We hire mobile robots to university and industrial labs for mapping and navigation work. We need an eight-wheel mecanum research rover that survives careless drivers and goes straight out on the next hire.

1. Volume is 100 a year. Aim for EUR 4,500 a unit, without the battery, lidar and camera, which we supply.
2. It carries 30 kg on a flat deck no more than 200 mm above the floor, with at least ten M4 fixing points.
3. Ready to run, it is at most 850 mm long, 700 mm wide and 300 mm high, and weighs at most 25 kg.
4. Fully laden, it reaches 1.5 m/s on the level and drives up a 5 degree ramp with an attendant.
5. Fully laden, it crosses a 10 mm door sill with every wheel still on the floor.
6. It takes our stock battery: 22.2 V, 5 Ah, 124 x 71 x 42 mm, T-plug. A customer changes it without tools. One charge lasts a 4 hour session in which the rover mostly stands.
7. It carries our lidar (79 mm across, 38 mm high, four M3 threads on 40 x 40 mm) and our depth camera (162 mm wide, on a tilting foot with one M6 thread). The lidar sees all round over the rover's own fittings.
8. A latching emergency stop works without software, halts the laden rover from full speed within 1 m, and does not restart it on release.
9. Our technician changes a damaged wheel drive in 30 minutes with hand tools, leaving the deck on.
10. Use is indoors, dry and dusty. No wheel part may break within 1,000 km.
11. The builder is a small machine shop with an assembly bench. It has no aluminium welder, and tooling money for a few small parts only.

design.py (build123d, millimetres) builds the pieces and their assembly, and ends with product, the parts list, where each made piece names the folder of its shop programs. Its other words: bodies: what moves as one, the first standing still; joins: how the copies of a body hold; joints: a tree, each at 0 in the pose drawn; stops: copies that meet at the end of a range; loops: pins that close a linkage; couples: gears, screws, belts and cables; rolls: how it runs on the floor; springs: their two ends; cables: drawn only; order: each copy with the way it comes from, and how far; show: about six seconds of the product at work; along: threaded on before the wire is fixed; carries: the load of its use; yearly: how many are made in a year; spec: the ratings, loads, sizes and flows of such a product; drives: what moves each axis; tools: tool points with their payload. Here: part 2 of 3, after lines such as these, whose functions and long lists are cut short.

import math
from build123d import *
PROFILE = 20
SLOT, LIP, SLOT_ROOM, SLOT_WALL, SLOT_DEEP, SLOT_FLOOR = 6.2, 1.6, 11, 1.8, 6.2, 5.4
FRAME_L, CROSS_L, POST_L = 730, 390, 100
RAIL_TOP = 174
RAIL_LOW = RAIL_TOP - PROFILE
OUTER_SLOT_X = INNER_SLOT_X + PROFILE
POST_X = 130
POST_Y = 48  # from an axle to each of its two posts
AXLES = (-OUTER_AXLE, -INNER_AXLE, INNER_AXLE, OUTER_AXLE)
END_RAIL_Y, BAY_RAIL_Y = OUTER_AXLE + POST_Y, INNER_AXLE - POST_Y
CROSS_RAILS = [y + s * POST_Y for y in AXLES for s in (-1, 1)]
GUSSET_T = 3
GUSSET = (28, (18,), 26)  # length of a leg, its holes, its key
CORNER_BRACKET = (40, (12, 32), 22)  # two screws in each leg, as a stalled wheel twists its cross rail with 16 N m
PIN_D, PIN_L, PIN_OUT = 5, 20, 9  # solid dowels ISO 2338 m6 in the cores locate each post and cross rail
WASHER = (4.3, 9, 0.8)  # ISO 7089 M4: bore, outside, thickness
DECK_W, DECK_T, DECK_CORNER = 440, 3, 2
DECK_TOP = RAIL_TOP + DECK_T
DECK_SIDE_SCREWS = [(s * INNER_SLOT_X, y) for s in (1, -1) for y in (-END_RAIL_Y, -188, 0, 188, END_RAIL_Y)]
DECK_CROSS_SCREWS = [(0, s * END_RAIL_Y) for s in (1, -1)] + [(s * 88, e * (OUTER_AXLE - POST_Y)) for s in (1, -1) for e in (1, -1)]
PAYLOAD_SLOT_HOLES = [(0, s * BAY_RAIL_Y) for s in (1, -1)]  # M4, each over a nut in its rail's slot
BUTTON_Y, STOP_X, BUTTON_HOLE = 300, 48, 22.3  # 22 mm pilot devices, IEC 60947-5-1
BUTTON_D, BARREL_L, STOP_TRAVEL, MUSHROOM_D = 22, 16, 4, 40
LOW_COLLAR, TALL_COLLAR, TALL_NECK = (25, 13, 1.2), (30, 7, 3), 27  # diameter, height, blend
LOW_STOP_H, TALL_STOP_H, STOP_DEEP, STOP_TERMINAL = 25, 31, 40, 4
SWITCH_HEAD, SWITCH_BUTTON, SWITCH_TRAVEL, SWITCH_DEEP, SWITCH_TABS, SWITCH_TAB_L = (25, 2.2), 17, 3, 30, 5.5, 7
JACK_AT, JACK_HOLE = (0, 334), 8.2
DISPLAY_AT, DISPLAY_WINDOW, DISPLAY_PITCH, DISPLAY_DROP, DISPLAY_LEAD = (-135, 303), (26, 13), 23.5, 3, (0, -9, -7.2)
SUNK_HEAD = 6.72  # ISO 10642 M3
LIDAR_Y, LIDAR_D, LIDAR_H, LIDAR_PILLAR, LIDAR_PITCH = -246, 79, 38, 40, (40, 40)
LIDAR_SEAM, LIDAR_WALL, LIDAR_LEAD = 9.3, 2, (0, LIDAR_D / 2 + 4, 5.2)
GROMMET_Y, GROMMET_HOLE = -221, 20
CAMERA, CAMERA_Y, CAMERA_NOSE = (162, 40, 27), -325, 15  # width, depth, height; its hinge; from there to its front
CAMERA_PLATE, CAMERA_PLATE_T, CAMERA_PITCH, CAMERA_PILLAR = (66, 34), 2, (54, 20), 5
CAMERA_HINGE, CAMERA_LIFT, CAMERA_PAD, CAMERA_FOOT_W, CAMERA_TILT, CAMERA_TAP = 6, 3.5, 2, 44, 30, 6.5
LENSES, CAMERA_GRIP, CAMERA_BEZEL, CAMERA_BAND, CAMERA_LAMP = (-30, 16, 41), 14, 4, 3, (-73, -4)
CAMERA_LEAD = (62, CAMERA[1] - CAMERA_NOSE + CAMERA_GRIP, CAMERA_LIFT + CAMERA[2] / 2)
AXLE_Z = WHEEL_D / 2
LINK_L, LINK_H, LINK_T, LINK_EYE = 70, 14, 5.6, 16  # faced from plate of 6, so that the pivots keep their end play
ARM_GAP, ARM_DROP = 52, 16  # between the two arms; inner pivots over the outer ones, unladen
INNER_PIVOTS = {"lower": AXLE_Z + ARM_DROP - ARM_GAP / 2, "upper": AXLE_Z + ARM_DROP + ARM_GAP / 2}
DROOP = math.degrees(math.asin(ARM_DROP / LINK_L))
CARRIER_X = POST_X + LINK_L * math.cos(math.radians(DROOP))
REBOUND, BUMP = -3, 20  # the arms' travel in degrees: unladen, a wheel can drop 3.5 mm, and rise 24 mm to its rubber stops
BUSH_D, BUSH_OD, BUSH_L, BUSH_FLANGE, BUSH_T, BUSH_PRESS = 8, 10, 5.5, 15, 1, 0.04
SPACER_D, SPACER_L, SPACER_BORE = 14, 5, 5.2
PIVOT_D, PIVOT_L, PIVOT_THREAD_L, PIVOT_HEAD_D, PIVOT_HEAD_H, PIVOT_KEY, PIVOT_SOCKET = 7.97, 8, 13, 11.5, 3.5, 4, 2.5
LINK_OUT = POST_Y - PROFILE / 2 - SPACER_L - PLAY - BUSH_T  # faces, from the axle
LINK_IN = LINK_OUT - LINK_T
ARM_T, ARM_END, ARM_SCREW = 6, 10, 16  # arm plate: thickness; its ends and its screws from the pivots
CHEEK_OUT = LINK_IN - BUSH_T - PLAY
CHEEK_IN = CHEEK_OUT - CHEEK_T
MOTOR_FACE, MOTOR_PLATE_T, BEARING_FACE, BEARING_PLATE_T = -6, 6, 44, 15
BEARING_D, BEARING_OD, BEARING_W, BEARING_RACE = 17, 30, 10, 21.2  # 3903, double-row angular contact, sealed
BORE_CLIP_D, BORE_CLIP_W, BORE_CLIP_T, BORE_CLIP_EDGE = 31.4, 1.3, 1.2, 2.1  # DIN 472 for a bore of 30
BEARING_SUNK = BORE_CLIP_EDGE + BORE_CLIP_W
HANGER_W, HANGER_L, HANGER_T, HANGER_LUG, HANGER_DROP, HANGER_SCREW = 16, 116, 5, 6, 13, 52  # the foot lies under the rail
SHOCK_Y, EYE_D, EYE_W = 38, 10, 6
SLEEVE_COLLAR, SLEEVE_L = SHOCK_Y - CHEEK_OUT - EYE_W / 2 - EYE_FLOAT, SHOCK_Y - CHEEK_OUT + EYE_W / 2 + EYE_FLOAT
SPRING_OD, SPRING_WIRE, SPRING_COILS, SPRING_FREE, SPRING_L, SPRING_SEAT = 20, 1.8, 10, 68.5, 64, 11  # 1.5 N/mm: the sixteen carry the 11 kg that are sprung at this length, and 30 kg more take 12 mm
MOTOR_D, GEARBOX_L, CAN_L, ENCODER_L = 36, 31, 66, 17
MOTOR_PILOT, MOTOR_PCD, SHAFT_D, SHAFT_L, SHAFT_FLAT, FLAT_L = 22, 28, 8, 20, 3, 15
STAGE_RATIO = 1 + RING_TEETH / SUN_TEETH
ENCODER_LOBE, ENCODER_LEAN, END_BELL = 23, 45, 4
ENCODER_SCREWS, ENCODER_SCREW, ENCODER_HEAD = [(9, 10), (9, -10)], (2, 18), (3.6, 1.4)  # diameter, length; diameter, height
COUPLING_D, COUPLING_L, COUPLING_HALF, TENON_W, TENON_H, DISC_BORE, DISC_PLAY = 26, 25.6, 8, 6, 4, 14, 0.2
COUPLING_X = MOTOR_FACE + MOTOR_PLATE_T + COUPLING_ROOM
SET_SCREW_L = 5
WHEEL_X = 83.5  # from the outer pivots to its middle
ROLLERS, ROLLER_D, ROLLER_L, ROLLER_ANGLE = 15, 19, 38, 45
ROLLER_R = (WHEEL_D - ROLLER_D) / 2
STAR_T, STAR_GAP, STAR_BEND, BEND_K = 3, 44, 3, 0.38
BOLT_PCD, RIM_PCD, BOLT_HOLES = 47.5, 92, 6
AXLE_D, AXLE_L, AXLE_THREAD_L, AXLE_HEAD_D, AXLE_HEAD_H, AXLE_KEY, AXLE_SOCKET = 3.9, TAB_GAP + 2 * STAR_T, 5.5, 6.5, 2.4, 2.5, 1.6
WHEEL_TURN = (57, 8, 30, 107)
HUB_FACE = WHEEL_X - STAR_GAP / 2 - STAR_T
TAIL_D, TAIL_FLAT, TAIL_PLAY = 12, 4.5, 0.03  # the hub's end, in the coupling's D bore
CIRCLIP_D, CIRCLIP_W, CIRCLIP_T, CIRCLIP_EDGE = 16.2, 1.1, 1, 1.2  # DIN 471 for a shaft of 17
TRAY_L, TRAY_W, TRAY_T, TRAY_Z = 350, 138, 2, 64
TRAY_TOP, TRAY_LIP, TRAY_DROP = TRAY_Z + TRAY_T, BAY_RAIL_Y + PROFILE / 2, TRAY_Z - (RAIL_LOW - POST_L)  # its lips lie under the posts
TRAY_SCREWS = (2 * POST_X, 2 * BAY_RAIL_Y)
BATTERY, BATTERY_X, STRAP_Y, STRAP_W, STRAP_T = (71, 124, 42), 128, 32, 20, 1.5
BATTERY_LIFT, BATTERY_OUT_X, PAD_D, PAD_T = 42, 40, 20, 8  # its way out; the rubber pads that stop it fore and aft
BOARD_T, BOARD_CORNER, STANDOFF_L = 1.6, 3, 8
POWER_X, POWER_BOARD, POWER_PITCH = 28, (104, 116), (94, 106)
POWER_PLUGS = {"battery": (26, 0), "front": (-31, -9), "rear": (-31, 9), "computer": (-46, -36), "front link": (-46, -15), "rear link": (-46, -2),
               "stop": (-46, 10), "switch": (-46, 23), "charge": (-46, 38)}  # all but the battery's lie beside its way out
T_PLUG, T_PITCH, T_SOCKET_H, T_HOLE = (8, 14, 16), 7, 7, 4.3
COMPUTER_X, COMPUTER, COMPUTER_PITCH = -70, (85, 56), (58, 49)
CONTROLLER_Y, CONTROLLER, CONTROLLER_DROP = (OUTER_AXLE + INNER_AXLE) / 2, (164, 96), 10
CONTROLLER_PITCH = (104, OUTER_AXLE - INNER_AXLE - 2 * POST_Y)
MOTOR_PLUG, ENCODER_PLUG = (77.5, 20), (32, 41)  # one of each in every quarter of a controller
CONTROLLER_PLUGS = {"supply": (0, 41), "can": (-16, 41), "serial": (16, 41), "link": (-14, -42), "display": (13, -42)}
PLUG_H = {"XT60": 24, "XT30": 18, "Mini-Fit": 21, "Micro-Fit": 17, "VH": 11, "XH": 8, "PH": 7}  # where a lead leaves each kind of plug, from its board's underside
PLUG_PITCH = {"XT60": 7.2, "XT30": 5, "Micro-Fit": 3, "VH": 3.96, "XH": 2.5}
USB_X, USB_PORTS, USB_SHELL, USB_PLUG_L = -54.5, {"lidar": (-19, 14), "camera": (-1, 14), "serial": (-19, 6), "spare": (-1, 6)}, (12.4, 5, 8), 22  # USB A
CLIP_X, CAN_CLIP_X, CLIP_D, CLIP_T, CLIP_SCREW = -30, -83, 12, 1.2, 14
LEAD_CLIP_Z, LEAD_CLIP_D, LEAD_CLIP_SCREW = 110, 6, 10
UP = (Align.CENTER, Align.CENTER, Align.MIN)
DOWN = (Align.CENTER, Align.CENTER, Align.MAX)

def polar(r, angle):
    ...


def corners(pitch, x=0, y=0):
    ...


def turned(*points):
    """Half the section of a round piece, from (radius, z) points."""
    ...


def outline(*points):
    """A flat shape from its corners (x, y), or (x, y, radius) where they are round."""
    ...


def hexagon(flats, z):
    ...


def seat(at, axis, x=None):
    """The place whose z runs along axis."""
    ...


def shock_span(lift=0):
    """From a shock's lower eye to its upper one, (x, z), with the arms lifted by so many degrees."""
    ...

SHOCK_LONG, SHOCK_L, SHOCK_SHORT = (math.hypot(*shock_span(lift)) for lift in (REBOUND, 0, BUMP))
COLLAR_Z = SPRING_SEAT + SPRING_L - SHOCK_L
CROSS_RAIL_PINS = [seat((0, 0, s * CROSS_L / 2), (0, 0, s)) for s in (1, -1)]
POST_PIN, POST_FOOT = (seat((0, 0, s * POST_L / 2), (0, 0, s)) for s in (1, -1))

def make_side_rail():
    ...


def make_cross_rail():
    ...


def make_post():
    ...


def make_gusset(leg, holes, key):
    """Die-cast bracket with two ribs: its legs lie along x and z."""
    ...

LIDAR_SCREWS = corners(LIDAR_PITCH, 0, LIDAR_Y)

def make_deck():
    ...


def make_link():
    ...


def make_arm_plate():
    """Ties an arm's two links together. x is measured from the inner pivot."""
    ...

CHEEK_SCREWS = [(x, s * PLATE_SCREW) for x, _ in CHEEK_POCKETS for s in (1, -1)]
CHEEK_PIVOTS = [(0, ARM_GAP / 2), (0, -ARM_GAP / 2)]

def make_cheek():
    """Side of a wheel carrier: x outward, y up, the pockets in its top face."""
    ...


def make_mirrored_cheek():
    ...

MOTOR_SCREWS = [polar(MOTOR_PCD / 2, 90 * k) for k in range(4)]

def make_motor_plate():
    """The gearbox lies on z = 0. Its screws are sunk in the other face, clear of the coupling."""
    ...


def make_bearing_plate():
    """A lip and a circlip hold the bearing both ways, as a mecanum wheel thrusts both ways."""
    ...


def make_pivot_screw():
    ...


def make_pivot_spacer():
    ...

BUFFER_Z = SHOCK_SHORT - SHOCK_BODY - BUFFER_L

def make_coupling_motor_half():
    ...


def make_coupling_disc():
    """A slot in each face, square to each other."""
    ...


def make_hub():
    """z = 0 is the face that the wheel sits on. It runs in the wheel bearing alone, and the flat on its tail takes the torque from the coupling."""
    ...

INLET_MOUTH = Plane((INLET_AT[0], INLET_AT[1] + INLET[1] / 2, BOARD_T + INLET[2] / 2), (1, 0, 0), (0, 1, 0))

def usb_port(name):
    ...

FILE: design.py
def make_lidar_scanner():
    with BuildPart() as scanner:
        revolve(turned((5.05, 9.1), (15, 9.1), (15, 17), (32, 17), (32, 21), (0, 21), (0, 18.2), (6.2, 18.2), (6.2, 17), (5.05, 17)))
        with Locations((6, 0, 21)):
            Box(40, 32, 13, align=UP)
        with Locations(*[seat((26, y, 27.5), (1, 0, 0)) for y in (8, -8)]):
            Cylinder(5.5, 5, align=UP)  # laser and receiver
    return scanner.part


def make_camera():
    """Depth camera; the origin is on its hinge, and it looks toward -y."""
    w, h, mid = CAMERA[0] / 2, CAMERA[2] / 2, CAMERA_LIFT + CAMERA[2] / 2

    def face(inset):
        shoulder, tip = w - 8 - inset / 2, 4 - inset / 3
        side = [(shoulder, inset - h, 11 - inset), (w - inset, -tip, 5 - inset), (w - inset, tip, 5 - inset), (shoulder, h - inset, 11 - inset)]
        return outline(*side, *[(-x, -y, r) for x, y, r in side])

    front = Plane(origin=(0, -CAMERA_NOSE, mid), x_dir=(1, 0, 0), z_dir=(0, -1, 0))
    with BuildPart() as camera:
        extrude(front * face(0), amount=CAMERA[1], dir=(0, 1, 0))
        fillet(camera.edges().group_by(Axis.Y)[-1], 2)
        extrude(front * face(2.5), amount=0.8, dir=(0, 1, 0), mode=Mode.SUBTRACT)  # glass in its bezel
        extrude(front.offset(-CAMERA_BEZEL) * (face(-1) - face(0.4)), amount=0.5, dir=(0, 1, 0), mode=Mode.SUBTRACT)  # the bezel's seam
        with Locations(front), Locations(*[(s * w, 0, -CAMERA_BEZEL) for s in (1, -1)]):
            Box(1.6, CAMERA_BAND, CAMERA[1], align=DOWN, mode=Mode.SUBTRACT)  # a sunk band along each end
        with Locations(front), Locations(*[(x, 0, -0.8) for x in LENSES]):
            Cylinder(6.5, 1.5, align=DOWN, mode=Mode.SUBTRACT)
        with Locations(front), Locations((-19, 0, -0.8), (-64, 0, -0.8), (64, 0, -0.8), (*CAMERA_LAMP, -0.8)):
            Cylinder(1, 1, align=DOWN, mode=Mode.SUBTRACT)  # proximity sensor, microphones and lamp
        with Locations(*[(s * (CAMERA_FOOT_W / 2 + 4), 0, 0) for s in (1, -1)]):
            Cylinder(CAMERA_LIFT - 0.1, 8, rotation=(0, 90, 0))
            Box(8, 2 * CAMERA_LIFT - 0.2, CAMERA_LIFT, align=UP)
        with Locations(*[(s * CAMERA_FOOT_W / 2, 0, 0) for s in (1, -1)]):
            Cylinder(1.5, 16, rotation=(0, 90, 0))  # friction pins
        with Locations(seat(CAMERA_LEAD, (0, 1, 0))):
            Cone(6, 4, CAMERA_GRIP, align=DOWN)  # cable grip
    return camera.part


def make_camera_lens():
    with BuildPart() as lens:
        revolve(turned((0, 0), (6.5, 0), (6.5, 1.4), (4.5, 1.4), (3.5, 0.7), (0, 1.3)))
    return lens.part


def make_camera_foot():
    """The origin is on the hinge. The camera's underside meets the pad's edges at the ends of its tilt."""
    tilt = math.radians(CAMERA_TILT)
    reach = (CAMERA_HINGE - CAMERA_PAD + CAMERA_LIFT / math.cos(tilt)) / math.tan(tilt)
    with BuildPart() as foot:
        Cylinder(CAMERA_LIFT - 0.1, CAMERA_FOOT_W, rotation=(0, 90, 0))
        Box(CAMERA_FOOT_W, 2 * CAMERA_LIFT - 0.2, CAMERA_HINGE, align=DOWN)
        with Locations((0, 0, -CAMERA_HINGE)):
            Box(CAMERA_FOOT_W, 2 * reach, CAMERA_PAD, align=UP)
            Cylinder(5.5, CAMERA_HINGE - 0.5, align=UP)
            Cylinder(6 / 2, CAMERA_TAP, align=UP, mode=Mode.SUBTRACT)  # M6
        with Locations(*[(s * CAMERA_FOOT_W / 2, 0, 0) for s in (1, -1)]):
            Cylinder(1.5, 16.4, rotation=(0, 90, 0), mode=Mode.SUBTRACT)
    return foot.part


def stop_body(collar_d, collar_h, blend):
    """Collar, threaded barrel and contact block of a stop button; the collar seats on z = 0."""
    with BuildPart() as body:
        Cylinder(collar_d / 2, collar_h, align=UP)
        fillet(body.edges().group_by(Axis.Z)[-1], blend)
        Cylinder(BUTTON_D / 2, BARREL_L, align=DOWN)
        Box(12, 17, STOP_DEEP, align=DOWN)
        with Locations((0, STOP_TERMINAL, -STOP_DEEP), (0, -STOP_TERMINAL, -STOP_DEEP)):
            Cylinder(2.5, 6, mode=Mode.SUBTRACT)  # terminals
        revolve(turned((0, -4 - STOP_TRAVEL), (9, -4 - STOP_TRAVEL), (9, 0), (8.05, 0), (8.05, collar_h), (0, collar_h)), mode=Mode.SUBTRACT)
    return body.part


def mushroom(top, skirt_d, skirt_z):
    r = MUSHROOM_D / 2
    with BuildPart() as head:
        with BuildSketch(Plane.XZ):
            with BuildLine():
                Polyline((r - 2, top - 2.5), (r, top - 5), (r, top - 7), (skirt_d / 2, top - 7.5), (skirt_d / 2, skirt_z), (8, skirt_z), (8, 0), (8.9, 0), (8.9, -4), (0, -4), (0, top))
                TangentArc((0, top), (r - 2, top - 2.5), tangent=(1, 0))
            make_face()
        revolve()
    return head.part


def make_low_stop_body():
    with BuildPart() as body:
        add(stop_body(*LOW_COLLAR))
        with Locations((0, 0, 2)), PolarLocations(LOW_COLLAR[0] / 2 - 0.6, 8):
            Box(2, 8, LOW_COLLAR[1], align=(Align.MIN, Align.CENTER, Align.MIN), mode=Mode.SUBTRACT)  # flats for the fingers
    return body.part


def make_low_stop_head():
    return mushroom(LOW_STOP_H, LOW_COLLAR[0] - 1, LOW_COLLAR[1] + STOP_TRAVEL)


def make_tall_stop_body():
    with BuildPart() as body:
        add(stop_body(*TALL_COLLAR))
        add(make_ring(TALL_NECK - 4, TALL_NECK, TALL_COLLAR[1] + STOP_TRAVEL))
    return body.part


def make_tall_stop_head():
    with BuildPart() as head:
        add(mushroom(TALL_STOP_H, TALL_COLLAR[0], TALL_COLLAR[1] + STOP_TRAVEL))
        with Locations((0, 0, TALL_COLLAR[1] + STOP_TRAVEL)):
            add(make_ring(TALL_NECK - 4.4, TALL_NECK + 0.4, STOP_TRAVEL + 0.5), mode=Mode.SUBTRACT)  # the skirt slides over the neck
    return head.part


def make_switch_body():
    with BuildPart() as body:
        Cylinder(SWITCH_HEAD[0] / 2, SWITCH_HEAD[1], align=UP)
        chamfer(body.edges().sort_by(Axis.Z)[-1], 0.8)
        Cylinder(BUTTON_D / 2, BARREL_L, align=DOWN)
        Cylinder(BUTTON_D / 2 - 1, SWITCH_DEEP, align=DOWN)
        with Locations((0, 0, -SWITCH_DEEP)), GridLocations(SWITCH_TABS, 0, 3, 1):
            Box(0.5, 2.8, SWITCH_TAB_L, align=DOWN)
            with Locations(Location((0, 0, 2 - SWITCH_TAB_L), (0, 90, 0))):
                Cylinder(0.6, 1, mode=Mode.SUBTRACT)
        with Locations((0, 0, SWITCH_HEAD[1] - 2.6 - SWITCH_TRAVEL)):
            Cylinder(SWITCH_BUTTON / 2 + 0.1, 9, align=UP, mode=Mode.SUBTRACT)
    return body.part


def make_switch_button():
    with BuildPart() as button:
        with Locations((0, 0, SWITCH_HEAD[1] - 2.5)):
            Cylinder(SWITCH_BUTTON / 2, 2.8, align=UP)
        fillet(button.edges().sort_by(Axis.Z)[-1], 0.25)
    return button.part


def make_jack():
    with BuildPart() as jack:
        revolve(turned((0, -13), (3.25, -13), (3.25, -8), (4, -8), (4, 0), (5, 0), (5, 2), (2.8, 2), (2.8, -7), (1.05, -7), (1.05, 0), (0, 0)))
    return jack.part


def make_jack_cap():
    with BuildPart() as cap:
        revolve(turned((1.4, -1), (2.8, -1), (2.8, 2), (6.5, 2), (6.5, 4.5), (5.5, 5.5), (0, 5.5), (0, 2), (1.4, 2)))
        with BuildSketch(Plane.XZ):
            with Locations((-10, 5)):
                SlotOverall(11, 7, rotation=-15)
                SlotOverall(8, 4, rotation=-15, mode=Mode.SUBTRACT)
        extrude(amount=2, both=True)  # pull loop
    return cap.part


def make_grommet():
    """Open nylon snap bushing: a flange on the deck, a barb under it."""
    r = GROMMET_HOLE / 2 - 0.05
    with BuildPart() as grommet:
        revolve(turned((r - 1.2, 0.7), (r - 0.4, 1.5), (r + 1.5, 1.5), (r + 2, 1), (r + 2, 0), (r, 0), (r, -DECK_T), (r + 0.5, -DECK_T), (r - 0.4, -DECK_T - 3), (r - 1.2, -DECK_T - 3)))
        Box(3.5, GROMMET_HOLE, GROMMET_HOLE, align=(Align.CENTER, Align.MAX, Align.CENTER), mode=Mode.SUBTRACT)
    return grommet.part


def make_clip(bore, screw):
    """P-clip, closed: the cables run along y."""
    r = bore / 2 + CLIP_T
    with BuildPart() as clip:
        with BuildSketch(Plane.XZ):
            Rectangle(screw + 5, 2 * CLIP_T, align=(Align.MIN, Align.MIN))
            with Locations((0, r)):
                Circle(r)
                Circle(bore / 2, mode=Mode.SUBTRACT)
        extrude(amount=5, both=True)
        with Locations((screw, 0)):
            Hole(4.4 / 2)
    return clip.part


# ======== Standard parts

def shank(d, length):
    return [(d / 2, 0), (d / 2, 0.12 * d - length), (0.38 * d, -length), (0, -length)]


def make_cap_screw(d, length):  # ISO 4762
    head, key = {3: (5.5, 2.5), 4: (7, 3)}[d]
    with BuildPart() as screw:
        revolve(turned((0, d), (head / 2 - d / 10, d), (head / 2, 0.9 * d), (head / 2, 0), *shank(d, length)))
        extrude(hexagon(key, d), amount=-0.55 * d, mode=Mode.SUBTRACT)
    return screw.part


def make_button_screw(d, length):  # ISO 7380
    head, high, key = {2.5: (4.7, 1.4, 1.5), 3: (5.7, 1.65, 2), 4: (7.6, 2.2, 2.5), 5: (9.5, 2.75, 3), 6: (10.5, 3.3, 4)}[d]
    with BuildPart() as screw:
        revolve(turned((0, high), (0.25 * head, high), (0.42 * head, 0.55 * high), (head / 2, 0.15 * high), (head / 2, 0), *shank(d, length)))
        extrude(hexagon(key, high), amount=-0.6 * high, mode=Mode.SUBTRACT)
    return screw.part


def make_sunk_screw(length):  # ISO 10642 M3
    with BuildPart() as screw:
        revolve(turned((0, 0), (SUNK_HEAD / 2, 0), (3 / 2, (3 - SUNK_HEAD) / 2), *shank(3, length)[1:]))
        extrude(hexagon(2, 0), amount=-1.2, mode=Mode.SUBTRACT)
    return screw.part


def make_set_screw():  # ISO 4026 M4
    with BuildPart() as screw:
        revolve(turned((0, 0), *shank(4, SET_SCREW_L)))
        extrude(hexagon(2, 0), amount=-2, mode=Mode.SUBTRACT)
    return screw.part


def make_nut(d, flats, high, insert=0):
    with BuildPart() as nut:
        extrude(hexagon(flats, 0), amount=high)
        if insert:
            Cylinder(0.46 * flats, high + insert, align=UP)
        Hole(d / 2)
    return nut.part


def slot_nut_body(start, length):
    """For slot 6; its shoulders bear on z = 0, and the slot runs along x."""
    with BuildPart() as nut:
        with BuildSketch(Plane.YZ.offset(start)):
            add(outline((-5, 0), (-5, -2.1), (-4, -3.1), (4, -3.1), (5, -2.1), (5, 0), (2.9, 0), (2.9, 1.3), (-2.9, 1.3), (-2.9, 0)))
        extrude(amount=length)
    return nut.part


def make_hammer_nut(d):
    with BuildPart() as nut:
        add(slot_nut_body(-2.9, 5.8))
        Hole(d / 2)
    return nut.part


def make_slot_nut():
    """Its sprung ball presses on the slot's floor, and keeps it in its place without a screw."""
    with BuildPart() as nut:
        add(slot_nut_body(-4, 12))
        Hole(4 / 2)
        with Locations((5, 0, LIP - SLOT_DEEP - 0.04 + 2)):
            Sphere(2)
    return nut.part


def make_dowel():  # ISO 2338
    with BuildPart() as pin:
        Cylinder(PIN_D / 2, PIN_L, align=UP)
        chamfer(pin.edges().filter_by(GeomType.CIRCLE), 0.5)
    return pin.part


def make_ring(bore, outside, length):
    with BuildPart() as ring:
        Cylinder(outside / 2, length, align=UP)
        Hole(bore / 2)
    return ring.part


def make_pillar(length, tapped):
    """Male-female hexagon standoff M3; its stud points to -z."""
    with BuildPart() as pillar:
        Cylinder(0.59 * 5.5, length, align=UP)
        chamfer(pillar.edges().filter_by(GeomType.CIRCLE), 0.44)
        extrude(Rot(0, 0, 30) * hexagon(5.5, 0), amount=length, mode=Mode.INTERSECT)
        with Locations((0, 0, length)):
            Cylinder(3 / 2, tapped, align=DOWN, mode=Mode.SUBTRACT)
        revolve(turned((0, 0), (1.175, 0), (1.175, -0.75), (1.5, -0.75), (1.5, -5.7), (1.2, -6), (0, -6)))
    return pillar.part


def make_bush():
    r = (BUSH_OD + BUSH_PRESS) / 2
    with BuildPart() as bush:
        revolve(turned((BUSH_D / 2, BUSH_T), (BUSH_FLANGE / 2, BUSH_T), (BUSH_FLANGE / 2, 0), (r, 0), (r, BUSH_T - BUSH_L + 0.8),
                       (r - 0.45, BUSH_T - BUSH_L), (BUSH_D / 2, BUSH_T - BUSH_L)))
    return bush.part


def make_circlip():
    with BuildPart() as ring:
        with BuildSketch():
            with Locations((0, 0.45)):
                Circle(CIRCLIP_D / 2 + 1.85)
            with Locations((3.35, -9.6), (-3.35, -9.6)):
                Circle(1.7)
                Circle(0.85, mode=Mode.SUBTRACT)
            Circle(CIRCLIP_D / 2, mode=Mode.SUBTRACT)
            Rectangle(3.2, CIRCLIP_D, align=(Align.CENTER, Align.MAX), mode=Mode.SUBTRACT)
        extrude(amount=CIRCLIP_T)
    return ring.part


def make_bore_circlip():
    with BuildPart() as ring:
        with BuildSketch():
            Circle(BORE_CLIP_D / 2)
            with Locations((0, -0.6)):
                Circle(BORE_CLIP_D / 2 - 2.4, mode=Mode.SUBTRACT)
            with Locations((4.9, -12), (-4.9, -12)):
                Circle(2.1)
                Circle(1, mode=Mode.SUBTRACT)
            Rectangle(5.5, BORE_CLIP_D, align=(Align.CENTER, Align.MAX), mode=Mode.SUBTRACT)
        extrude(amount=BORE_CLIP_T)
    return ring.part


# ======== Where each copy sits, on which body, and the step that puts it there
# Screws without a lock nut go in with thread locker, which isn't listed among the joins

PLACES, BODIES = {}, {"frame": []}
JOINS, JOINTS, LOOPS, STOPS, SPRINGS, COUPLES, DRIVES, WHEELS = [], [], [], [], [], [], [], []
FLIP = Rot(180, 0, 0)


def point(place, *at):
    return [round(v, 3) for v in (place * Pos(*at or (0, 0, 0))).position]


def way(place, *along):
    return [round(v, 6) for v in ((place * Pos(*along or (0, 0, 1))).position - place.position).normalized()]


def copy(piece, place, body="frame"):
    PLACES.setdefault(piece, []).append(place)
    BODIES.setdefault(body, []).append(name := f"{piece}-{len(PLACES[piece])}")
    return name


class Bench:
    """The steps of one sub-assembly."""

    def __init__(self, name):
        self.name, self.steps = name, []

    def step(self, copies, side=None, travel=0, **more):
        self.steps.append({"put": copies, **({"from": side, "travel": travel} if side else {}), **more})
        return copies

    def put(self, piece, place, side=None, travel=0, body="frame"):
        return self.step([copy(piece, place, body)], side, travel)[0]

    def drive(self, piece, places, travel, body="frame"):
        """Screws, nuts and the like, each along its own axis."""
        names = [copy(piece, place, body) for place in places]
        for side in dict.fromkeys(tuple(way(place)) for place in places):
            self.step([name for name, place in zip(names, places) if tuple(way(place)) == side], list(side), travel)
        return names

    def slide(self, nuts, side, travel):
        """Hammer nuts (thread, place on the profile's face) go in at the profile's open end."""
        self.step([copy(f"Hammer nut M{d}", place * Pos(0, 0, -LIP)) for d, place in nuts], side, travel)

    def pin(self, bar, ends):
        JOINS.extend([pin, bar, "press"] for pin in self.drive("Dowel", [end * Pos(0, 0, PIN_OUT - PIN_L) for end in ends], PIN_L))

    def take(self, other, side=None, travel=0):
        self.steps.append({"group": other.name, "steps": other.steps})
        self.step([f"@{other.name}"], side, travel)


def joint(name, on, place, kind="hinge", along=(0, 0, 1), **more):
    JOINTS.append({"name": name, "type": kind, "on": on, "moves": name, "at": point(place), "axis": way(place, *along), **more})


def under_rail(x, y, along=(1, 0, 0)):
    return seat((x, y, RAIL_LOW), (0, 0, -1), along)


def leg_screws(place, size, leg):
    """Where the screws of a bracket's first (0) or second (1) leg meet the profile."""
    return [place * (seat((0, 0, at), (1, 0, 0), (0, 0, 1)) if leg else Pos(at, 0, 0)) for at in size[1]]


def fix_bracket(bench, piece, place, screws):
    bench.put(piece, place, way(place, 1, 0, 1), 8)
    bench.drive("Frame screw", [face * Pos(0, 0, GUSSET_T) for face in screws], 40)


class Station:
    """One of the eight wheel stations. In its frame x runs outward and y along the robot."""

    def __init__(self, side, row):
        self.side, self.row, self.y = side, row, AXLES[row]
        self.tag = f"{'L' if side > 0 else 'R'}{row + 1}"
        self.toward = 1 if row % 2 == 0 else -1  # the way to its controller
        self.hand = -side if self.y > 0 else side  # seen from above, the rollers form an X
        self.frame = Pos(0, self.y, 0) * Rot(0, 0, 90 - 90 * side)
        self.carrier = self.frame * Pos(CARRIER_X, 0, AXLE_Z)
        self.arms = {f"{name} arm {self.tag}": self.frame * Pos(POST_X, 0, INNER_PIVOTS[name]) * Rot(0, DROOP, 0) * Rot(90 + 90 * s, 0, 0) for name, s in (("lower", -1), ("upper", 1))}
        self.hanger = self.frame * Pos(OUTER_SLOT_X, 0, RAIL_LOW) * FLIP
        self.encoder = self.axle(MOTOR_FACE - GEARBOX_L - CAN_L, 90 - side * self.toward * ENCODER_LEAN)
        self.clip = seat((side * (POST_X - PROFILE / 2), self.y + self.toward * POST_Y, LEAD_CLIP_Z), (-side, 0, 0), (0, 0, -1))

    def axle(self, x, turn=0):
        return self.carrier * seat((x, 0, 0), (1, 0, 0), (0, 1, 0)) * Rot(0, 0, turn)

    def end(self, s):
        return f"{self.tag} {'front' if s * self.side < 0 else 'rear'}"


STATIONS = [Station(side, row) for row in range(len(AXLES)) for side in (1, -1)]
CONTROLLERS = {end: seat((0, end * CONTROLLER_Y, RAIL_LOW - CONTROLLER_DROP), (0, 0, -1), (end, 0, 0)) for end in (-1, 1)}
CONTROLLER_SCREWS = [xy for end in CONTROLLERS for xy in corners(CONTROLLER_PITCH, 0, end * CONTROLLER_Y)]
CLIPS = [(piece, under_rail(x, end * BAY_RAIL_Y, (s, 0, 0)), screw) for end in (1, -1)
         for piece, x, s, screw in (("Cable clip", CLIP_X, -1, CLIP_SCREW), ("Lead clip", CAN_CLIP_X, 1, LEAD_CLIP_SCREW))]


def corner_bracket(side, y):
    """On the face of a cross rail that looks toward the robot's middle."""
    facing = -math.copysign(1, y)
    return seat((side * CROSS_L / 2, y + facing * PROFILE / 2, RAIL_LOW + PROFILE / 2), (0, facing, 0), (-side, 0, 0))


def gussets(side, y):
    """The two that hold a post under the cross rail at y."""
    return [under_rail(side * POST_X + s * PROFILE / 2, y, (s, 0, 0)) for s in (1, -1)]


def fix_clip(bench, piece, place, screw):
    bench.drive(piece, [place], 16)
    bench.drive("Clip screw", [place * Pos(screw, 0, 2 * CLIP_T)], 10)


def cross_rail(y):
    """With its pins, its corner brackets and the nuts for all that it carries."""
    bench, place = Bench(f"cross rail {CROSS_RAILS.index(y) + 1}"), seat((0, y, RAIL_LOW + PROFILE / 2), (1, 0, 0), (0, 1, 0))
    rail, ends = bench.put("Cross rail", place), [corner_bracket(side, y) for side in (1, -1)]
    bench.slide([(5, face) for side in (1, -1) for brace in gussets(side, y) for face in leg_screws(brace, GUSSET, 0)]
                + [(5, face) for end in ends for face in leg_screws(end, CORNER_BRACKET, 0)]
                + [(4, Pos(x, y, RAIL_TOP)) for x, at in DECK_CROSS_SCREWS if at == y]
                + [(3, under_rail(x, y)) for x, at in CONTROLLER_SCREWS if at == y]
                + [(4, clip * Pos(screw, 0, 0)) for _, clip, screw in CLIPS if clip.position.Y == y], [1, 0, 0], CROSS_L)
    for x in (x for x, at in PAYLOAD_SLOT_HOLES if at == y):
        JOINS.append([bench.put("Slot nut", Pos(x, y, RAIL_TOP - LIP), [1, 0, 0], CROSS_L), rail, "press"])
    bench.pin(rail, [place * end for end in CROSS_RAIL_PINS])
    for end in ends:
        fix_bracket(bench, "Corner bracket", end, leg_screws(end, CORNER_BRACKET, 0))
    return bench


def side_rail(side):
    bench = Bench("left rail" if side > 0 else "right rail")
    bench.put("Side rail", seat((side * (CROSS_L / 2 + PROFILE), 0, RAIL_LOW + PROFILE / 2), (0, 1, 0), (side, 0, 0)))
    bench.slide([(5, face) for face in side_rail_faces(side)]
                + [(5, under_rail(side * OUTER_SLOT_X, y + s * HANGER_SCREW, (0, 1, 0))) for y in AXLES for s in (1, -1)]
                + [(4, Pos(x, y, RAIL_TOP) * Rot(0, 0, 90)) for x, y in DECK_SIDE_SCREWS if x * side > 0], [0, 1, 0], FRAME_L)
    return bench


def side_rail_faces(side):
    return [face for y in CROSS_RAILS for face in leg_screws(corner_bracket(side, y), CORNER_BRACKET, 1)]


def hang_link(bench, body, arm, facing):
    """A link with its two bushes, on its pivot. The pivot's tip enters its hole in the post, which sets its place in the slot."""
    s = -facing * way(arm, 0, 1, 0)[1]  # the arm's side that this post is on
    face = lambda x, y, out: arm * seat((x, s * y, 0), (0, s * out, 0))
    bench.drive("Pivot spacer", [face(0, POST_Y - PROFILE / 2, -1)], 8)
    press = Bench(f"link {len(PLACES.get('Link', [])) + 1}")
    link = press.put("Link", arm * seat((0, s * (LINK_IN + LINK_T / 2) + LINK_T / 2, 0), (0, -1, 0), (1, 0, 0)), body=body)
    JOINS.extend([bush, link, "press"] for bush in press.drive("Bush", [face(0, LINK_OUT, 1), face(LINK_L, LINK_IN, -1)], 8, body))
    bench.take(press, [0, facing, 0], 10)
    bench.drive("Pivot screw", [face(0, POST_Y - PROFILE / 2 - SPACER_L - PIVOT_L, -1)], PIVOT_L + PIVOT_THREAD_L + 2)


def station_side(station, s):
    """A post with its gussets, its two links and their cheek: built alone, it is open from both sides."""
    facing, carrier = -s * station.side, f"carrier {station.tag}"  # facing is the way to the axle
    x, y = station.side * POST_X, station.y - facing * POST_Y
    bench, place, braces = Bench(f"side {station.end(s)}"), seat((x, y, RAIL_LOW - POST_L / 2), (0, 0, 1), (0, facing, 0)), gussets(station.side, y)
    bench.pin(bench.put("Post", place), [place * POST_PIN])
    bench.slide([(5, *leg_screws(brace, GUSSET, 1)) for brace in braces] + [(5, seat((x, y + facing * PROFILE / 2, z), (0, facing, 0), (0, 0, 1))) for z in INNER_PIVOTS.values()]
                + [(4, station.clip * Pos(LEAD_CLIP_SCREW, 0, 0))] * (facing != station.toward), [0, 0, -1], POST_L)
    for brace in braces:
        fix_bracket(bench, "Gusset", brace, leg_screws(brace, GUSSET, 1))
    for body, arm in station.arms.items():
        hang_link(bench, body, arm, facing)
    bench.put("Cheek" if s > 0 else "Mirrored cheek", station.carrier * seat((0, s * CHEEK_IN, 0), (0, -s, 0), (1, 0, 0)), [0, facing, 0], 8, carrier)
    bench.drive("Pivot screw", [station.carrier * seat((u, s * (CHEEK_OUT + PIVOT_L), z), (0, s, 0)) for u, z in CHEEK_PIVOTS], PIVOT_L + PIVOT_THREAD_L + 2, carrier)
    bench.drive("Pivot nut", [station.carrier * seat((u, s * CHEEK_IN, z), (0, -s, 0)) for u, z in CHEEK_PIVOTS], 10, carrier)
    return bench

def wheel_station(station):
    """One module, built on the bench: gearmotor, coupling, hub and bearing between two sides, with the arm plates, the shocks and their hanger."""
    tag, turn = station.tag, WHEEL_TURN[station.row] % 60 + 240  # the set screws point upward
    carrier, wheel, stage, rotor = (f"{name} {tag}" for name in ("carrier", "wheel", "first stage", "rotor"))
    bench, face, hub_face = Bench(f"station {tag}"), station.axle(MOTOR_FACE), station.axle(HUB_FACE, turn)
    out, back = way(face), way(face, 0, 0, -1)
    can, shaft, planets, armature = bench.step([
        copy("Motor can", station.encoder * Pos(0, 0, GEARBOX_L + CAN_L), carrier), copy("Output shaft", station.axle(MOTOR_FACE, turn), wheel),
        copy("First stage", face, stage), copy("Armature", face, rotor), copy("Gearbox", face, carrier), copy("Encoder", station.encoder, carrier),
        *[copy("Encoder screw", station.encoder * Pos(x, y, ENCODER_HEAD[1] - ENCODER_L) * FLIP, carrier) for x, y in ENCODER_SCREWS]])[:4]
    bench.put("Motor plate", face * FLIP, out, 30, carrier)
    bench.drive("Motor screw", [face * Pos(x, y, MOTOR_PLATE_T) for x, y in MOTOR_SCREWS], 14, carrier)
    near, far = station.axle(COUPLING_X, turn), station.axle(COUPLING_X + COUPLING_L, turn) * FLIP
    bench.step([copy("Coupling motor half", near, wheel), copy("Coupling disc", near * Pos(0, 0, COUPLING_L / 2), wheel), copy("Coupling wheel half", far, wheel)], out, SHAFT_L)

    press, bearing = Bench(f"hub {tag}"), station.axle(BEARING_FACE - BEARING_SUNK - BEARING_W)
    plate = press.put("Bearing plate", station.axle(BEARING_FACE), body=carrier)
    outer, inner = press.step([copy("Bearing outer ring", bearing, carrier), copy("Bearing inner ring", bearing, wheel)], out, BEARING_PLATE_T)
    bore_clip = press.put("Bore circlip", bearing * Pos(0, 0, BEARING_W + (BORE_CLIP_W - BORE_CLIP_T) / 2), out, 6, carrier)
    hub = press.put("Hub", hub_face, out, 48, wheel)
    shaft_clip = press.put("Circlip", bearing * Pos(0, 0, -(CIRCLIP_W + CIRCLIP_T) / 2), back, 35, wheel)
    JOINS.extend([[outer, plate, "press"], [inner, hub, "press"], [bore_clip, plate, "snap"], [shaft_clip, hub, "snap"]])
    bench.take(press, out, 20)
    for s in (1, -1):
        bench.take(station_side(station, s), way(station.carrier, 0, s, 0), 15)
        bench.drive("Cheek screw", [station.carrier * seat((x, s * CHEEK_OUT, z), (0, s, 0)) for x, z in CHEEK_SCREWS], 12, carrier)
    # The cheeks have drawn the hub to its place; only now are the coupling's halves locked, with a feeler at the disc, so that no thrust stays in either bearing.
    bench.drive("Set screw", [half * seat((-bore / 2 - SET_SCREW_L, 0, COUPLING_HALF / 2), (-1, 0, 0)) for half, bore in ((near, SHAFT_D), (far, TAIL_D - TAIL_PLAY))], COUPLING_D / 2, wheel)
    fix_clip(bench, "Lead clip", station.clip, LEAD_CLIP_SCREW)  # closed round the motor's leads
    for body, arm in station.arms.items():
        bench.put("Arm plate", arm, way(arm, 0, 0, -1), 20, body)
        bench.drive("Arm screw", [arm * seat((x, s * LINK_OUT, -ARM_T / 2), (0, s, 0)) for x in (ARM_SCREW, LINK_L - ARM_SCREW) for s in (1, -1)], 14, body)
    tops = [fit_shock(bench, station, s) for s in (1, -1)]
    bench.put("Shock hanger", station.hanger, [0, 0, 1], 20)
    bench.drive("Washer M4", tops, 3)
    bench.drive("Upper shock screw", [top * Pos(0, 0, WASHER[2]) for top in tops], 27)

    lower, upper = station.arms
    travel = {"range": [REBOUND, BUMP], "holds_by": "load"}  # a wheel drops only where the floor falls away under it
    joint(lower, "frame", station.arms[lower], along=(0, -1, 0), **travel)
    joint(upper, "frame", station.arms[upper], along=(0, 1, 0), **travel)
    joint(carrier, lower, station.carrier * Pos(0, 0, -ARM_GAP / 2), along=(0, 1, 0), **travel)
    LOOPS.append({"between": [upper, carrier], "at": point(station.carrier, 0, 0, ARM_GAP / 2), "axis": [0, 1, 0]})
    for body in (wheel, stage, rotor):
        joint(body, carrier, face, along=(0, 0, station.side))
    COUPLES.extend([{"follows": stage, "drive": wheel, "ratio": round(STAGE_RATIO, 3), "between": [planets, shaft], "unit": True},
                    {"follows": rotor, "drive": stage, "ratio": round(STAGE_RATIO, 3), "between": [armature, planets], "unit": True}])
    # No holding brake: its bridge brakes it, and without power its relay shorts it. Its controller holds it to 230 rpm, which it gives under load at 22.2 V.
    DRIVES.append({"joint": wheel, "by": [can, armature], "rated": 0.98, "peak": 6.3, "speed": 230 * 6, "brake": False})
    return bench


def fit_shock(bench, station, s):
    """Stands it on its cheek, and gives the seat of its upper washer."""
    body, rod, carrier = f"shock {station.end(s)}", f"rod {station.end(s)}", f"carrier {station.tag}"
    top = station.frame * Pos(OUTER_SLOT_X, s * SHOCK_Y, RAIL_LOW - HANGER_DROP) * Rot(0, math.degrees(math.atan2(*shock_span())), 0)
    foot, along = top * Pos(0, 0, -SHOCK_L), way(top, 0, 0, 1)
    unit = Bench(body)
    cylinder, piston, rubber = unit.step([copy("Shock body", top, body), copy("Shock rod", foot, rod), copy("Bump stop", foot * Pos(0, 0, BUFFER_Z), rod)])
    spring = unit.put("Spring", foot * Pos(0, 0, SPRING_SEAT), along, SHOCK_L, rod)
    unit.put("Shock collar", top * Pos(0, 0, COLLAR_Z), along, 30, body)
    pins = [eye * seat((0, s * (CHEEK_OUT - SHOCK_Y), 0), (0, s, 0)) for eye in (top, foot)]
    for pin, on in zip(pins, ("frame", carrier)):
        unit.put("Shock sleeve", pin, way(pin, 0, 0, -1), 10, on)
    bench.take(unit, way(pins[0]), 10)
    bench.drive("Washer M4", [pins[1] * Pos(0, 0, SLEEVE_L)], 3, carrier)
    bench.drive("Lower shock screw", [pins[1] * Pos(0, 0, SLEEVE_L + WASHER[2])], 27, carrier)
    joint(body, "frame", top, along=(0, 1, 0))
    joint(rod, body, foot, "slide")
    LOOPS.append({"between": [rod, carrier], "at": point(foot), "axis": [0, 1, 0]})
    SPRINGS.append({"copy": spring, "from": [rod, point(foot, 0, 0, SPRING_SEAT)], "to": [body, point(top, 0, 0, COLLAR_Z)]})
    if s > 0:
        STOPS.extend({"joint": f"lower arm {station.tag}", "at": end, "between": [meets, cylinder]} for end, meets in ((REBOUND, piston), (BUMP, rubber)))
    return pins[0] * Pos(0, 0, SLEEVE_L)


def fit_wheel(bench, station):
    body, middle = f"wheel {station.tag}", station.axle(WHEEL_X, WHEEL_TURN[station.row])
    star, out = "Right star" if station.hand > 0 else "Left star", way(middle)
    wheel = Bench(f"mecanum {station.tag}")
    wheel.put("Wheel spacer", middle, body=body)
    wheel.drive(star, [middle * Rot(0, 0, 60) * turn * Pos(0, 0, STAR_GAP / 2) for turn in (Location(), FLIP)], 20, body)
    treads = []
    for k in range(ROLLERS):
        roller = f"roller {station.tag} {k + 1}"
        place = middle * Rot(0, 0, 60 + k * 360 / ROLLERS) * Pos(ROLLER_R, 0, 0) * Rot(-station.hand * ROLLER_ANGLE, 0, 0)
        moulded = Bench(f"moulded {roller}")
        core = moulded.put("Roller core", place, body=roller)
        tread = moulded.put("Roller tread", place, way(place), ROLLER_L + 2, roller)  # it is moulded onto the core, not pushed on
        wheel.take(moulded, way(place, 1, 0, 0), 22)
        wheel.drive("Roller axle", [place * Pos(0, 0, AXLE_L / 2)], AXLE_L + AXLE_THREAD_L + 1, body)
        wheel.drive("Lock nut M3", [place * FLIP * Pos(0, 0, AXLE_L / 2)], AXLE_THREAD_L + 1, body)
        JOINS.append([tread, core, "overmould"])
        joint(roller, body, place, holds_by="load")  # the floor turns it
        treads.append(tread)
    bench.take(wheel, out, 20)
    bolts = [middle * Pos(*polar(BOLT_PCD / 2, 120 * k), STAR_GAP / 2 + STAR_T) for k in range(3)]
    bench.drive("Washer M4", bolts, 5, body)
    bench.drive("Wheel screw", [bolt * Pos(0, 0, WASHER[2]) for bolt in bolts], 62, body)
    WHEELS.append([body, *treads])


POWER = Pos(POWER_X, 0, TRAY_Z + STANDOFF_L)
COMPUTER_AT = Pos(COMPUTER_X, 0, TRAY_Z + STANDOFF_L)
SUPPLY_PLUG = COMPUTER_AT * Location(INLET_MOUTH)
BATTERY_SOCKET = POWER * Pos(*POWER_PLUGS["battery"], BOARD_T)


def fit_electrics(bench):
    """The deck is on, and its leads hang in the open frame. They are laid along the rails and the clips closed round them, so that no plug has to pass a clip."""
    for clip in CLIPS:
        fix_clip(bench, *clip)
    for place in CONTROLLERS.values():
        spots = [place * Pos(x, y) for x, y in corners(CONTROLLER_PITCH)]
        bench.drive("Board spacer", [spot * Pos(0, 0, -CONTROLLER_DROP) for spot in spots], 12)
        bench.drive("Controller", [place], 20)
        bench.drive("Controller screw", [spot * Pos(0, 0, BOARD_T) for spot in spots], 18)
    tray = Bench("tray")
    sheet = tray.put("Tray", Pos(0, 0, TRAY_Z))
    for piece, thread, place, pitch in (("Power board", 3, POWER, POWER_PITCH), ("Computer", 2.5, COMPUTER_AT, COMPUTER_PITCH)):
        spots = [place * Pos(x, y) for x, y in corners(pitch)]
        JOINS.extend([stud, sheet, "press"] for stud in tray.step([copy(f"Standoff M{thread}", spot * Pos(0, 0, -STANDOFF_L)) for spot in spots], [0, 0, -1], 10))
        tray.put(piece, place, [0, 0, 1], 20)
        tray.drive(f"Board screw M{thread}", [spot * Pos(0, 0, BOARD_T) for spot in spots], 10)
    JOINS.append([tray.put("Battery socket", BATTERY_SOCKET, [0, 0, 1], 10), "Power board-1", "solder"])
    JOINS.append([*tray.drive("Supply plug", [SUPPLY_PLUG], 10), "Computer-1", "press"])
    bench.take(tray, [0, 0, -1], 50)
    bench.drive("Long frame screw", [Pos(x, y, TRAY_Z - TRAY_DROP - TRAY_T) * FLIP for x, y in corners(TRAY_SCREWS)], 12)
    # The leads are plugged in last: the computer's from the right side, between the posts, and the power board's through the deck's opening.
    JOINS.extend([plug, "Computer-1", "press"] for plug in bench.drive("USB plug", [COMPUTER_AT * usb_port(name) for name in ("lidar", "camera", "serial")], 12))


def fit_battery(bench):
    """It goes in last and comes out first, through the left half of the deck's opening and over the power board. A rubber pad on each post beside it stops it fore and aft."""
    for end in (1, -1):
        pad = bench.put("Battery pad", seat((POST_X, end * (BAY_RAIL_Y - PROFILE / 2), TRAY_TOP + BATTERY[2] / 2), (0, end, 0)), [0, -end, 0], 10)
        post = next(k for k, place in enumerate(PLACES["Post"], 1) if point(place)[:2] == [POST_X, end * BAY_RAIL_Y])
        JOINS.append([pad, f"Post-{post}", "glue"])
    battery, = bench.step([copy("Battery", Pos(BATTERY_X, 0, TRAY_TOP))], path=[[0, 0, BATTERY_LIFT], [BATTERY_OUT_X - BATTERY_X, 0, 0], [0, 0, DECK_TOP - TRAY_TOP]])
    for strap in bench.step([copy("Strap", Pos(BATTERY_X, s * STRAP_Y, TRAY_TOP)) for s in (1, -1)], in_place="threaded"):
        JOINS.extend([[strap, battery, "tie"], [strap, "Tray-1", "tie"]])  # they close by hook and loop
    JOINS.append([bench.put("Battery plug", BATTERY_SOCKET * Pos(0, 0, T_SOCKET_H), [0, 0, 1], 12), "Battery socket-1", "press"])


LIDAR = Pos(0, LIDAR_Y, DECK_TOP + LIDAR_PILLAR)
CAMERA_AT = Pos(0, CAMERA_Y, DECK_TOP + CAMERA_PILLAR + CAMERA_PLATE_T + CAMERA_HINGE)
DISPLAY = Pos(*DISPLAY_AT, RAIL_TOP - DISPLAY_DROP)


def dressed_deck():
    bench, up = Bench("deck"), [0, 0, 1]
    on, below = (lambda x, y: Pos(x, y, DECK_TOP)), (lambda x, y: Pos(x, y, RAIL_TOP) * FLIP)
    deck = bench.put("Deck", Pos(0, 0, RAIL_TOP))
    spots = corners((DISPLAY_PITCH, DISPLAY_PITCH), *DISPLAY_AT)
    JOINS.extend([stud, deck, "press"] for stud in bench.step([copy("Display standoff", on(*xy) * FLIP) for xy in spots], up, 8))
    bench.put("Display", DISPLAY, [0, 0, -1], 10)
    bench.drive("Board screw M2.5", [below(*xy) * Pos(0, 0, DISPLAY_DROP + 1.2) for xy in spots], 8)
    for name, moving, x, travel in (("Low stop", "head", -STOP_X, STOP_TRAVEL), ("Tall stop", "head", STOP_X, STOP_TRAVEL), ("Switch", "button", 0, SWITCH_TRAVEL)):
        pair = bench.step([copy(f"{name} body", on(x, BUTTON_Y)), copy(f"{name} {moving}", on(x, BUTTON_Y), name.lower())], up, STOP_DEEP + 5)
        bench.drive("Button nut", [below(x, BUTTON_Y)], STOP_DEEP)
        joint(name.lower(), "frame", on(x, BUTTON_Y), "slide", (0, 0, -1), range=[0, travel], holds_by=pair)
    jack = bench.put("Charging socket", on(*JACK_AT), up, 15)
    bench.drive("Socket nut", [below(*JACK_AT)], 12)
    JOINS.append([bench.put("Socket cap", on(*JACK_AT), up, 5), jack, "press"])
    JOINS.append([bench.put("Grommet", on(0, GROMMET_Y), up, 8), deck, "snap"])

    lidar, spots = Bench("lidar"), LIDAR_SCREWS
    pair = lidar.step([copy("Lidar base", LIDAR), copy("Lidar scanner", LIDAR, "lidar scan"), copy("Lidar dome", LIDAR)])[:2]
    lidar.drive("Lidar pillar", [on(*xy) * Pos(0, 0, LIDAR_PILLAR) * FLIP for xy in spots], 8)
    bench.take(lidar, up, 10)
    bench.drive("Pillar screw", [below(*xy) for xy in spots], 10)
    joint("lidar scan", "frame", LIDAR)
    DRIVES.append({"joint": "lidar scan", "by": pair, "rated": 0.005, "peak": 0.015, "speed": 12 * 360})  # the torques are estimates

    camera, spots = Bench("camera"), corners(CAMERA_PITCH, 0, CAMERA_Y)
    camera.put("Camera plate", on(0, CAMERA_Y) * Pos(0, 0, CAMERA_PILLAR))
    camera.step([copy("Camera pillar", on(*xy)) for xy in spots], [0, 0, -1], 5)
    camera.drive("Camera plate screw", [on(*xy) * Pos(0, 0, CAMERA_PILLAR + CAMERA_PLATE_T) for xy in spots], 7)
    lenses = [copy("Camera lens", CAMERA_AT * seat((x, 2.3 - CAMERA_NOSE, CAMERA_LIFT + CAMERA[2] / 2), (0, -1, 0)), "camera tilt") for x in LENSES]
    pair = camera.step([copy("Camera foot", CAMERA_AT), copy("Camera", CAMERA_AT, "camera tilt"), *lenses], up, 10)[:2]
    camera.drive("Camera screw", [on(0, CAMERA_Y) * Pos(0, 0, CAMERA_PILLAR) * FLIP], 14)
    bench.take(camera, up, 10)
    bench.drive("Nut M3", [below(*xy) for xy in spots], 5)
    joint("camera tilt", "frame", CAMERA_AT, along=(1, 0, 0), range=[-CAMERA_TILT, CAMERA_TILT], holds_by=pair)
    return bench


def build_rover():
    bench = Bench("rover")
    bench.take(side_rail(-1))
    for y in CROSS_RAILS:
        bench.take(cross_rail(y), [1, 0, 0], 60)
    bench.take(side_rail(1), [1, 0, 0], 15)
    bench.drive("Frame screw", [face * Pos(0, 0, GUSSET_T) for side in (1, -1) for face in side_rail_faces(side)], 45)
    for station in STATIONS:  # each goes up into the closed frame, and all its screws are driven from below
        bench.take(wheel_station(station), [0, 0, -1], 30)
        bench.drive("Frame screw", [face * Pos(0, 0, GUSSET_T) for s in (1, -1) for brace in gussets(station.side, station.y + s * POST_Y) for face in leg_screws(brace, GUSSET, 0)], 40)
        bench.drive("Long frame screw", [station.hanger * Pos(0, s * HANGER_SCREW, HANGER_T) for s in (1, -1)], 12)
    bench.take(dressed_deck(), [0, 0, 1], 50)
    bench.drive("Deck screw", [Pos(x, y, DECK_TOP) for x, y in DECK_SIDE_SCREWS + DECK_CROSS_SCREWS], 10)
    fit_electrics(bench)
    for station in STATIONS:
        fit_wheel(bench, station)
    fit_battery(bench)
    return bench.steps


ORDER = build_rover()

# ======== Cables. Each point of a route is (place, heading)
# A lead that ends at a socket on a board has the mating keyed plug, which isn't drawn

CABLES = []
RISE, FALL, FORE, AFT, LEFT, RIGHT = (0, 0, 1), (0, 0, -1), (0, -1, 0), (0, 1, 0), (1, 0, 0), (-1, 0, 0)
LANE_Z = RAIL_LOW - 4.5  # between the cross rails and the controllers
LOW_LANE_X, LOW_LANE_Z = -6, 108  # over the power board, beside the battery's way out, and under the controllers
POLES = ((1, "red rubber"), (-1, "black rubber"))


def cable(d, *route, finish="black rubber", start="frame"):
    """start: the body that its first point is on."""
    CABLES.append({"d": d, "finish": finish, "through": [[start if k == 0 else "frame", [round(v, 2) for v in at], list(heading)] for k, (at, heading) in enumerate(route)]})


def power_plug(name, kind, dx=0, dy=0):
    return point(POWER * Pos(*POWER_PLUGS[name]), dx, dy, PLUG_H[kind]), RISE


def controller_plug(end, at, kind, dx=0, heading=RISE):
    return point(CONTROLLERS[end] * Pos(*at), dx * end, 0, PLUG_H[kind]), heading


def in_clip(end, dx=0, dz=0, x=CLIP_X, bore=CLIP_D):
    return (x + dx, end * BAY_RAIL_Y, RAIL_LOW - CLIP_T - bore / 2 + dz), AFT


def motor_leads(station):
    """Two wires and the encoder's cable; they hang slack from the motor to a clip on the post, which keeps the wheel's travel off the plugs."""
    s, t, y, body = station.side, station.toward, station.y, f"carrier {station.tag}"
    out, board_y, board_z = way(station.encoder, 1, 0, 0), math.copysign(CONTROLLER_Y, y), RAIL_LOW - CONTROLLER_DROP
    socket = lambda across, along: (point(station.encoder, ENCODER_LOBE - 2, across, along - ENCODER_L / 2), out)
    gripped = lambda down, off, lead: [(point(Pos(0, t * edge, 0) * station.clip, down, 0, CLIP_T + LEAD_CLIP_D / 2 + off), (0, t, 0)) for edge in (-lead, 4)]
    for pole, finish in POLES:
        k = -pole * s * t  # all eight leads are wired alike
        cable(2.2, socket(2 * pole, 3), *gripped(1.3 * k, -1.1, 9), ((s * 98, y + t * (72 + 1.5 * k), LEAD_CLIP_Z - 1.5 * k), (-s, 0, 0)),
              ((s * MOTOR_PLUG[0], board_y - t * (MOTOR_PLUG[1] - k * PLUG_PITCH["XT30"] / 2), board_z - PLUG_H["XT30"]), RISE), finish=finish, start=body)
    cable(3, socket(0, -3), *gripped(0, 1.3, 4), ((s * 100, y + t * 65, LEAD_CLIP_Z), (-s, 0, 0)), ((s * 58, y + t * 53, LEAD_CLIP_Z + 2), (-s, -0.3 * t, 0.1)),
          ((s * ENCODER_PLUG[0], board_y - t * ENCODER_PLUG[1], board_z - PLUG_H["PH"]), RISE), start=body)


def supply_leads():
    top = TRAY_TOP + BATTERY[2]
    for k, finish in POLES:
        y, half = k * T_PITCH / 2, k * PLUG_PITCH["XT60"] / 2
        cable(4, ((BATTERY_X - 24, y, top), RISE), ((79, y, top + 22), RIGHT), (point(BATTERY_SOCKET, 0, y, T_SOCKET_H + T_PLUG[2]), FALL), finish=finish)
        for end, name in ((-1, "front"), (1, "rear")):
            dx = half * end
            cable(3.2, power_plug(name, "XT60", dy=-dx), ((LOW_LANE_X + dx, end * (25 - half / 2), LOW_LANE_Z + 3 + half / 2), (0, end, 0)),
                  ((LOW_LANE_X + dx, end * BAY_RAIL_Y, LOW_LANE_Z), (0, end, 0)), ((dx, end * 162, LOW_LANE_Z - 2), (0, end, 0)),
                  controller_plug(end, CONTROLLER_PLUGS["supply"], "XT60", dx), finish=finish)
        cable(1.6, power_plug("charge", "Micro-Fit", dy=-k * PLUG_PITCH["Micro-Fit"] / 2), in_clip(1, k + 1, -3.5), ((CLIP_X + 20 + k, 160, LANE_Z), AFT), ((k + 18, 280, LANE_Z), AFT),
              ((k + 16, 320, LANE_Z), (-0.5, 1, 0)), ((2 * k, JACK_AT[1], DECK_TOP - 13), RISE), finish=finish)
    plug = point(SUPPLY_PLUG, 0, 0, USB_PLUG_L)
    cable(3.5, power_plug("computer", "Mini-Fit"), ((-36, -24, 107), (-1, 0.8, 0)), ((plug[0], 14, 104), AFT), ((plug[0], plug[1], 103), AFT), ((plug[0], plug[1] + 14, 89), FALL), (plug, FORE))
    for end, name in ((-1, "front link"), (1, "rear link")):
        cable(3, power_plug(name, "XH"), ((-26, end * 16 + POWER_PLUGS[name][1], 96), (-0.3, end, 0)), ((-27, end * 70, 98), (0, end, 0)), ((-10, end * 170, 99), (0, end, 0)),
              ((-14 * end, end * 240, 112), (0, end, 0.3)), controller_plug(end, CONTROLLER_PLUGS["link"], "XH"))


def button_leads():
    terminal = lambda x, k: (x, BUTTON_Y + k * STOP_TERMINAL, DECK_TOP - STOP_DEEP + 3)
    behind = CONTROLLER_Y + CONTROLLER[1] / 2 + 2
    for k in (1, -1):
        tail = [((CLIP_X - 7, 281, 138), FALL), ((-43, 289, 127), (-0.6, 1, 0))] if k < 0 else [((-20, 285, 136), (0.8, 0.3, -0.6)), ((32, 292, 124), (1, 0.2, 0))]
        cable(1.6, power_plug("stop", "XH", dy=-k * PLUG_PITCH["XH"] / 2), in_clip(1, k - 2, 2.5), ((CLIP_X + k - 2, behind, LANE_Z), AFT), *tail, (terminal(k * STOP_X, -1), RISE))
        cable(1.6, power_plug("switch", "VH", dy=-k * PLUG_PITCH["VH"] / 2), in_clip(1, k + 0.5, -0.5), ((k - 20, 160, LANE_Z), AFT), ((k - 6, behind, LANE_Z), AFT),
              (((k - 1) * SWITCH_TABS / 2, BUTTON_Y - 1.4, DECK_TOP - SWITCH_DEEP - SWITCH_TAB_L + 2), AFT))
    cable(1.6, (terminal(-STOP_X, 1), FALL), ((0, BUTTON_Y + 10, 116), LEFT), (terminal(STOP_X, 1), RISE))


def signal_leads():
    usb = lambda name: (point(COMPUTER_AT * usb_port(name), 0, 0, USB_PLUG_L), LEFT)
    down = lambda x: [((x, GROMMET_Y, DECK_TOP - 4), FALL), ((x - 3, GROMMET_Y + 24, LANE_Z), AFT)]
    cable(4, (point(LIDAR, *LIDAR_LEAD), AFT), ((0, -179, 206), FALL), ((-2, -199, 189), FORE), *down(-3), in_clip(-1, -2.3),
          ((-66, -48, 138), (-1, 0.3, -0.2)), ((-145, -24, 122), (-1, 0.2, -0.1)), ((-165, -19, 104), FALL), usb("lidar"))
    cable(4, (point(CAMERA_AT, *CAMERA_LEAD), AFT), ((52, -256, 200), (-0.7, 0.7, -0.2)), ((16, -243, 194), (-1, 0.5, -0.1)), *down(3), in_clip(-1, 2.3),
          ((-64, -36, 138), (-1, 0.5, -0.2)), ((-145, -5, 122), (-1, 0.2, -0.1)), ((-165, -1, 104), FALL), usb("camera"), start="camera tilt")
    cable(3, controller_plug(-1, CONTROLLER_PLUGS["serial"], "PH", heading=FALL), ((-20, -155, 116), AFT), ((-70, -52, 112), (-0.8, 0.7, 0)),
          ((-146, -44, 92), (-1, 0, -0.4)), ((-162, -32, 82), (0, 1, -0.3)), usb("serial"))
    cable(3, controller_plug(-1, CONTROLLER_PLUGS["can"], "PH", heading=FALL), ((8, -156, 124), (-0.7, 0.7, 0)), ((-62, -122, 138), (-1, 0.7, 0.3)),
          *[in_clip(end, x=CAN_CLIP_X, bore=LEAD_CLIP_D) for end in (-1, 1)], ((-26, 156, 124), (0.7, 0.7, -0.1)), controller_plug(1, CONTROLLER_PLUGS["can"], "PH"))
    cable(3, (point(DISPLAY, *DISPLAY_LEAD), FALL), ((-118, 291, 148), (1, -0.1, 0)), ((-40, 278, 118), (1, -0.1, -0.1)), ((-4, 272, 118), (1, -0.4, 0)),
          controller_plug(1, CONTROLLER_PLUGS["display"], "PH"))


for station in STATIONS:
    motor_leads(station)
supply_leads()
button_leads()
signal_leads()


def placed(piece, shape):
    return [place * shape for place in PLACES[piece]]


if __name__ == "__main__":
    assembly = Compound(children=[
        *placed("Side rail", make_side_rail()),  # Side rail
        *placed("Cross rail", make_cross_rail()),  # Cross rail
        *placed("Post", make_post()),  # Post
        *placed("Gusset", make_gusset(*GUSSET)),  # Gusset
        *placed("Corner bracket", make_gusset(*CORNER_BRACKET)),  # Corner bracket
        *placed("Frame screw", make_button_screw(5, 8)),  # Frame screw
        *placed("Long frame screw", make_button_screw(5, 10)),  # Long frame screw
        *placed("Dowel", make_dowel()),  # Dowel
        *placed("Slot nut", make_slot_nut()),  # Slot nut
        *placed("Hammer nut M5", make_hammer_nut(5)),  # Hammer nut M5
        *placed("Hammer nut M4", make_hammer_nut(4)),  # Hammer nut M4
        *placed("Hammer nut M3", make_hammer_nut(3)),  # Hammer nut M3
        *placed("Deck", make_deck()),  # Deck
        *placed("Deck screw", make_cap_screw(4, 8)),  # Deck screw
        *placed("Link", make_link()),  # Link
        *placed("Bush", make_bush()),  # Bush
        *placed("Pivot spacer", make_pivot_spacer()),  # Pivot spacer
        *placed("Pivot screw", make_pivot_screw()),  # Pivot screw
        *placed("Pivot nut", make_nut(5, 8, 2.5)),  # Pivot nut
        *placed("Arm plate", make_arm_plate()),  # Arm plate
        *placed("Arm screw", make_button_screw(3, 12)),  # Arm screw
        *placed("Cheek", make_cheek()),  # Cheek
        *placed("Mirrored cheek", make_mirrored_cheek()),  # Mirrored cheek
        *placed("Cheek screw", make_button_screw(3, 10)),  # Cheek screw
        *placed("Motor plate", make_motor_plate()),  # Motor plate
        *placed("Motor screw", make_sunk_screw(12)),  # Motor screw
        *placed("Bearing plate", make_bearing_plate()),  # Bearing plate
        *placed("Bearing outer ring", make_ring(BEARING_RACE + 0.4, BEARING_OD, BEARING_W)),  # Bearing outer ring
        *placed("Bearing inner ring", make_ring(BEARING_D, BEARING_RACE, BEARING_W)),  # Bearing inner ring
        *placed("Hub", make_hub()),  # Hub
        *placed("Circlip", make_circlip()),  # Circlip
        *placed("Bore circlip", make_bore_circlip()),  # Bore circlip
        *placed("Coupling motor half", make_coupling_motor_half()),  # Coupling motor half
        *placed("Coupling disc", make_coupling_disc()),  # Coupling disc
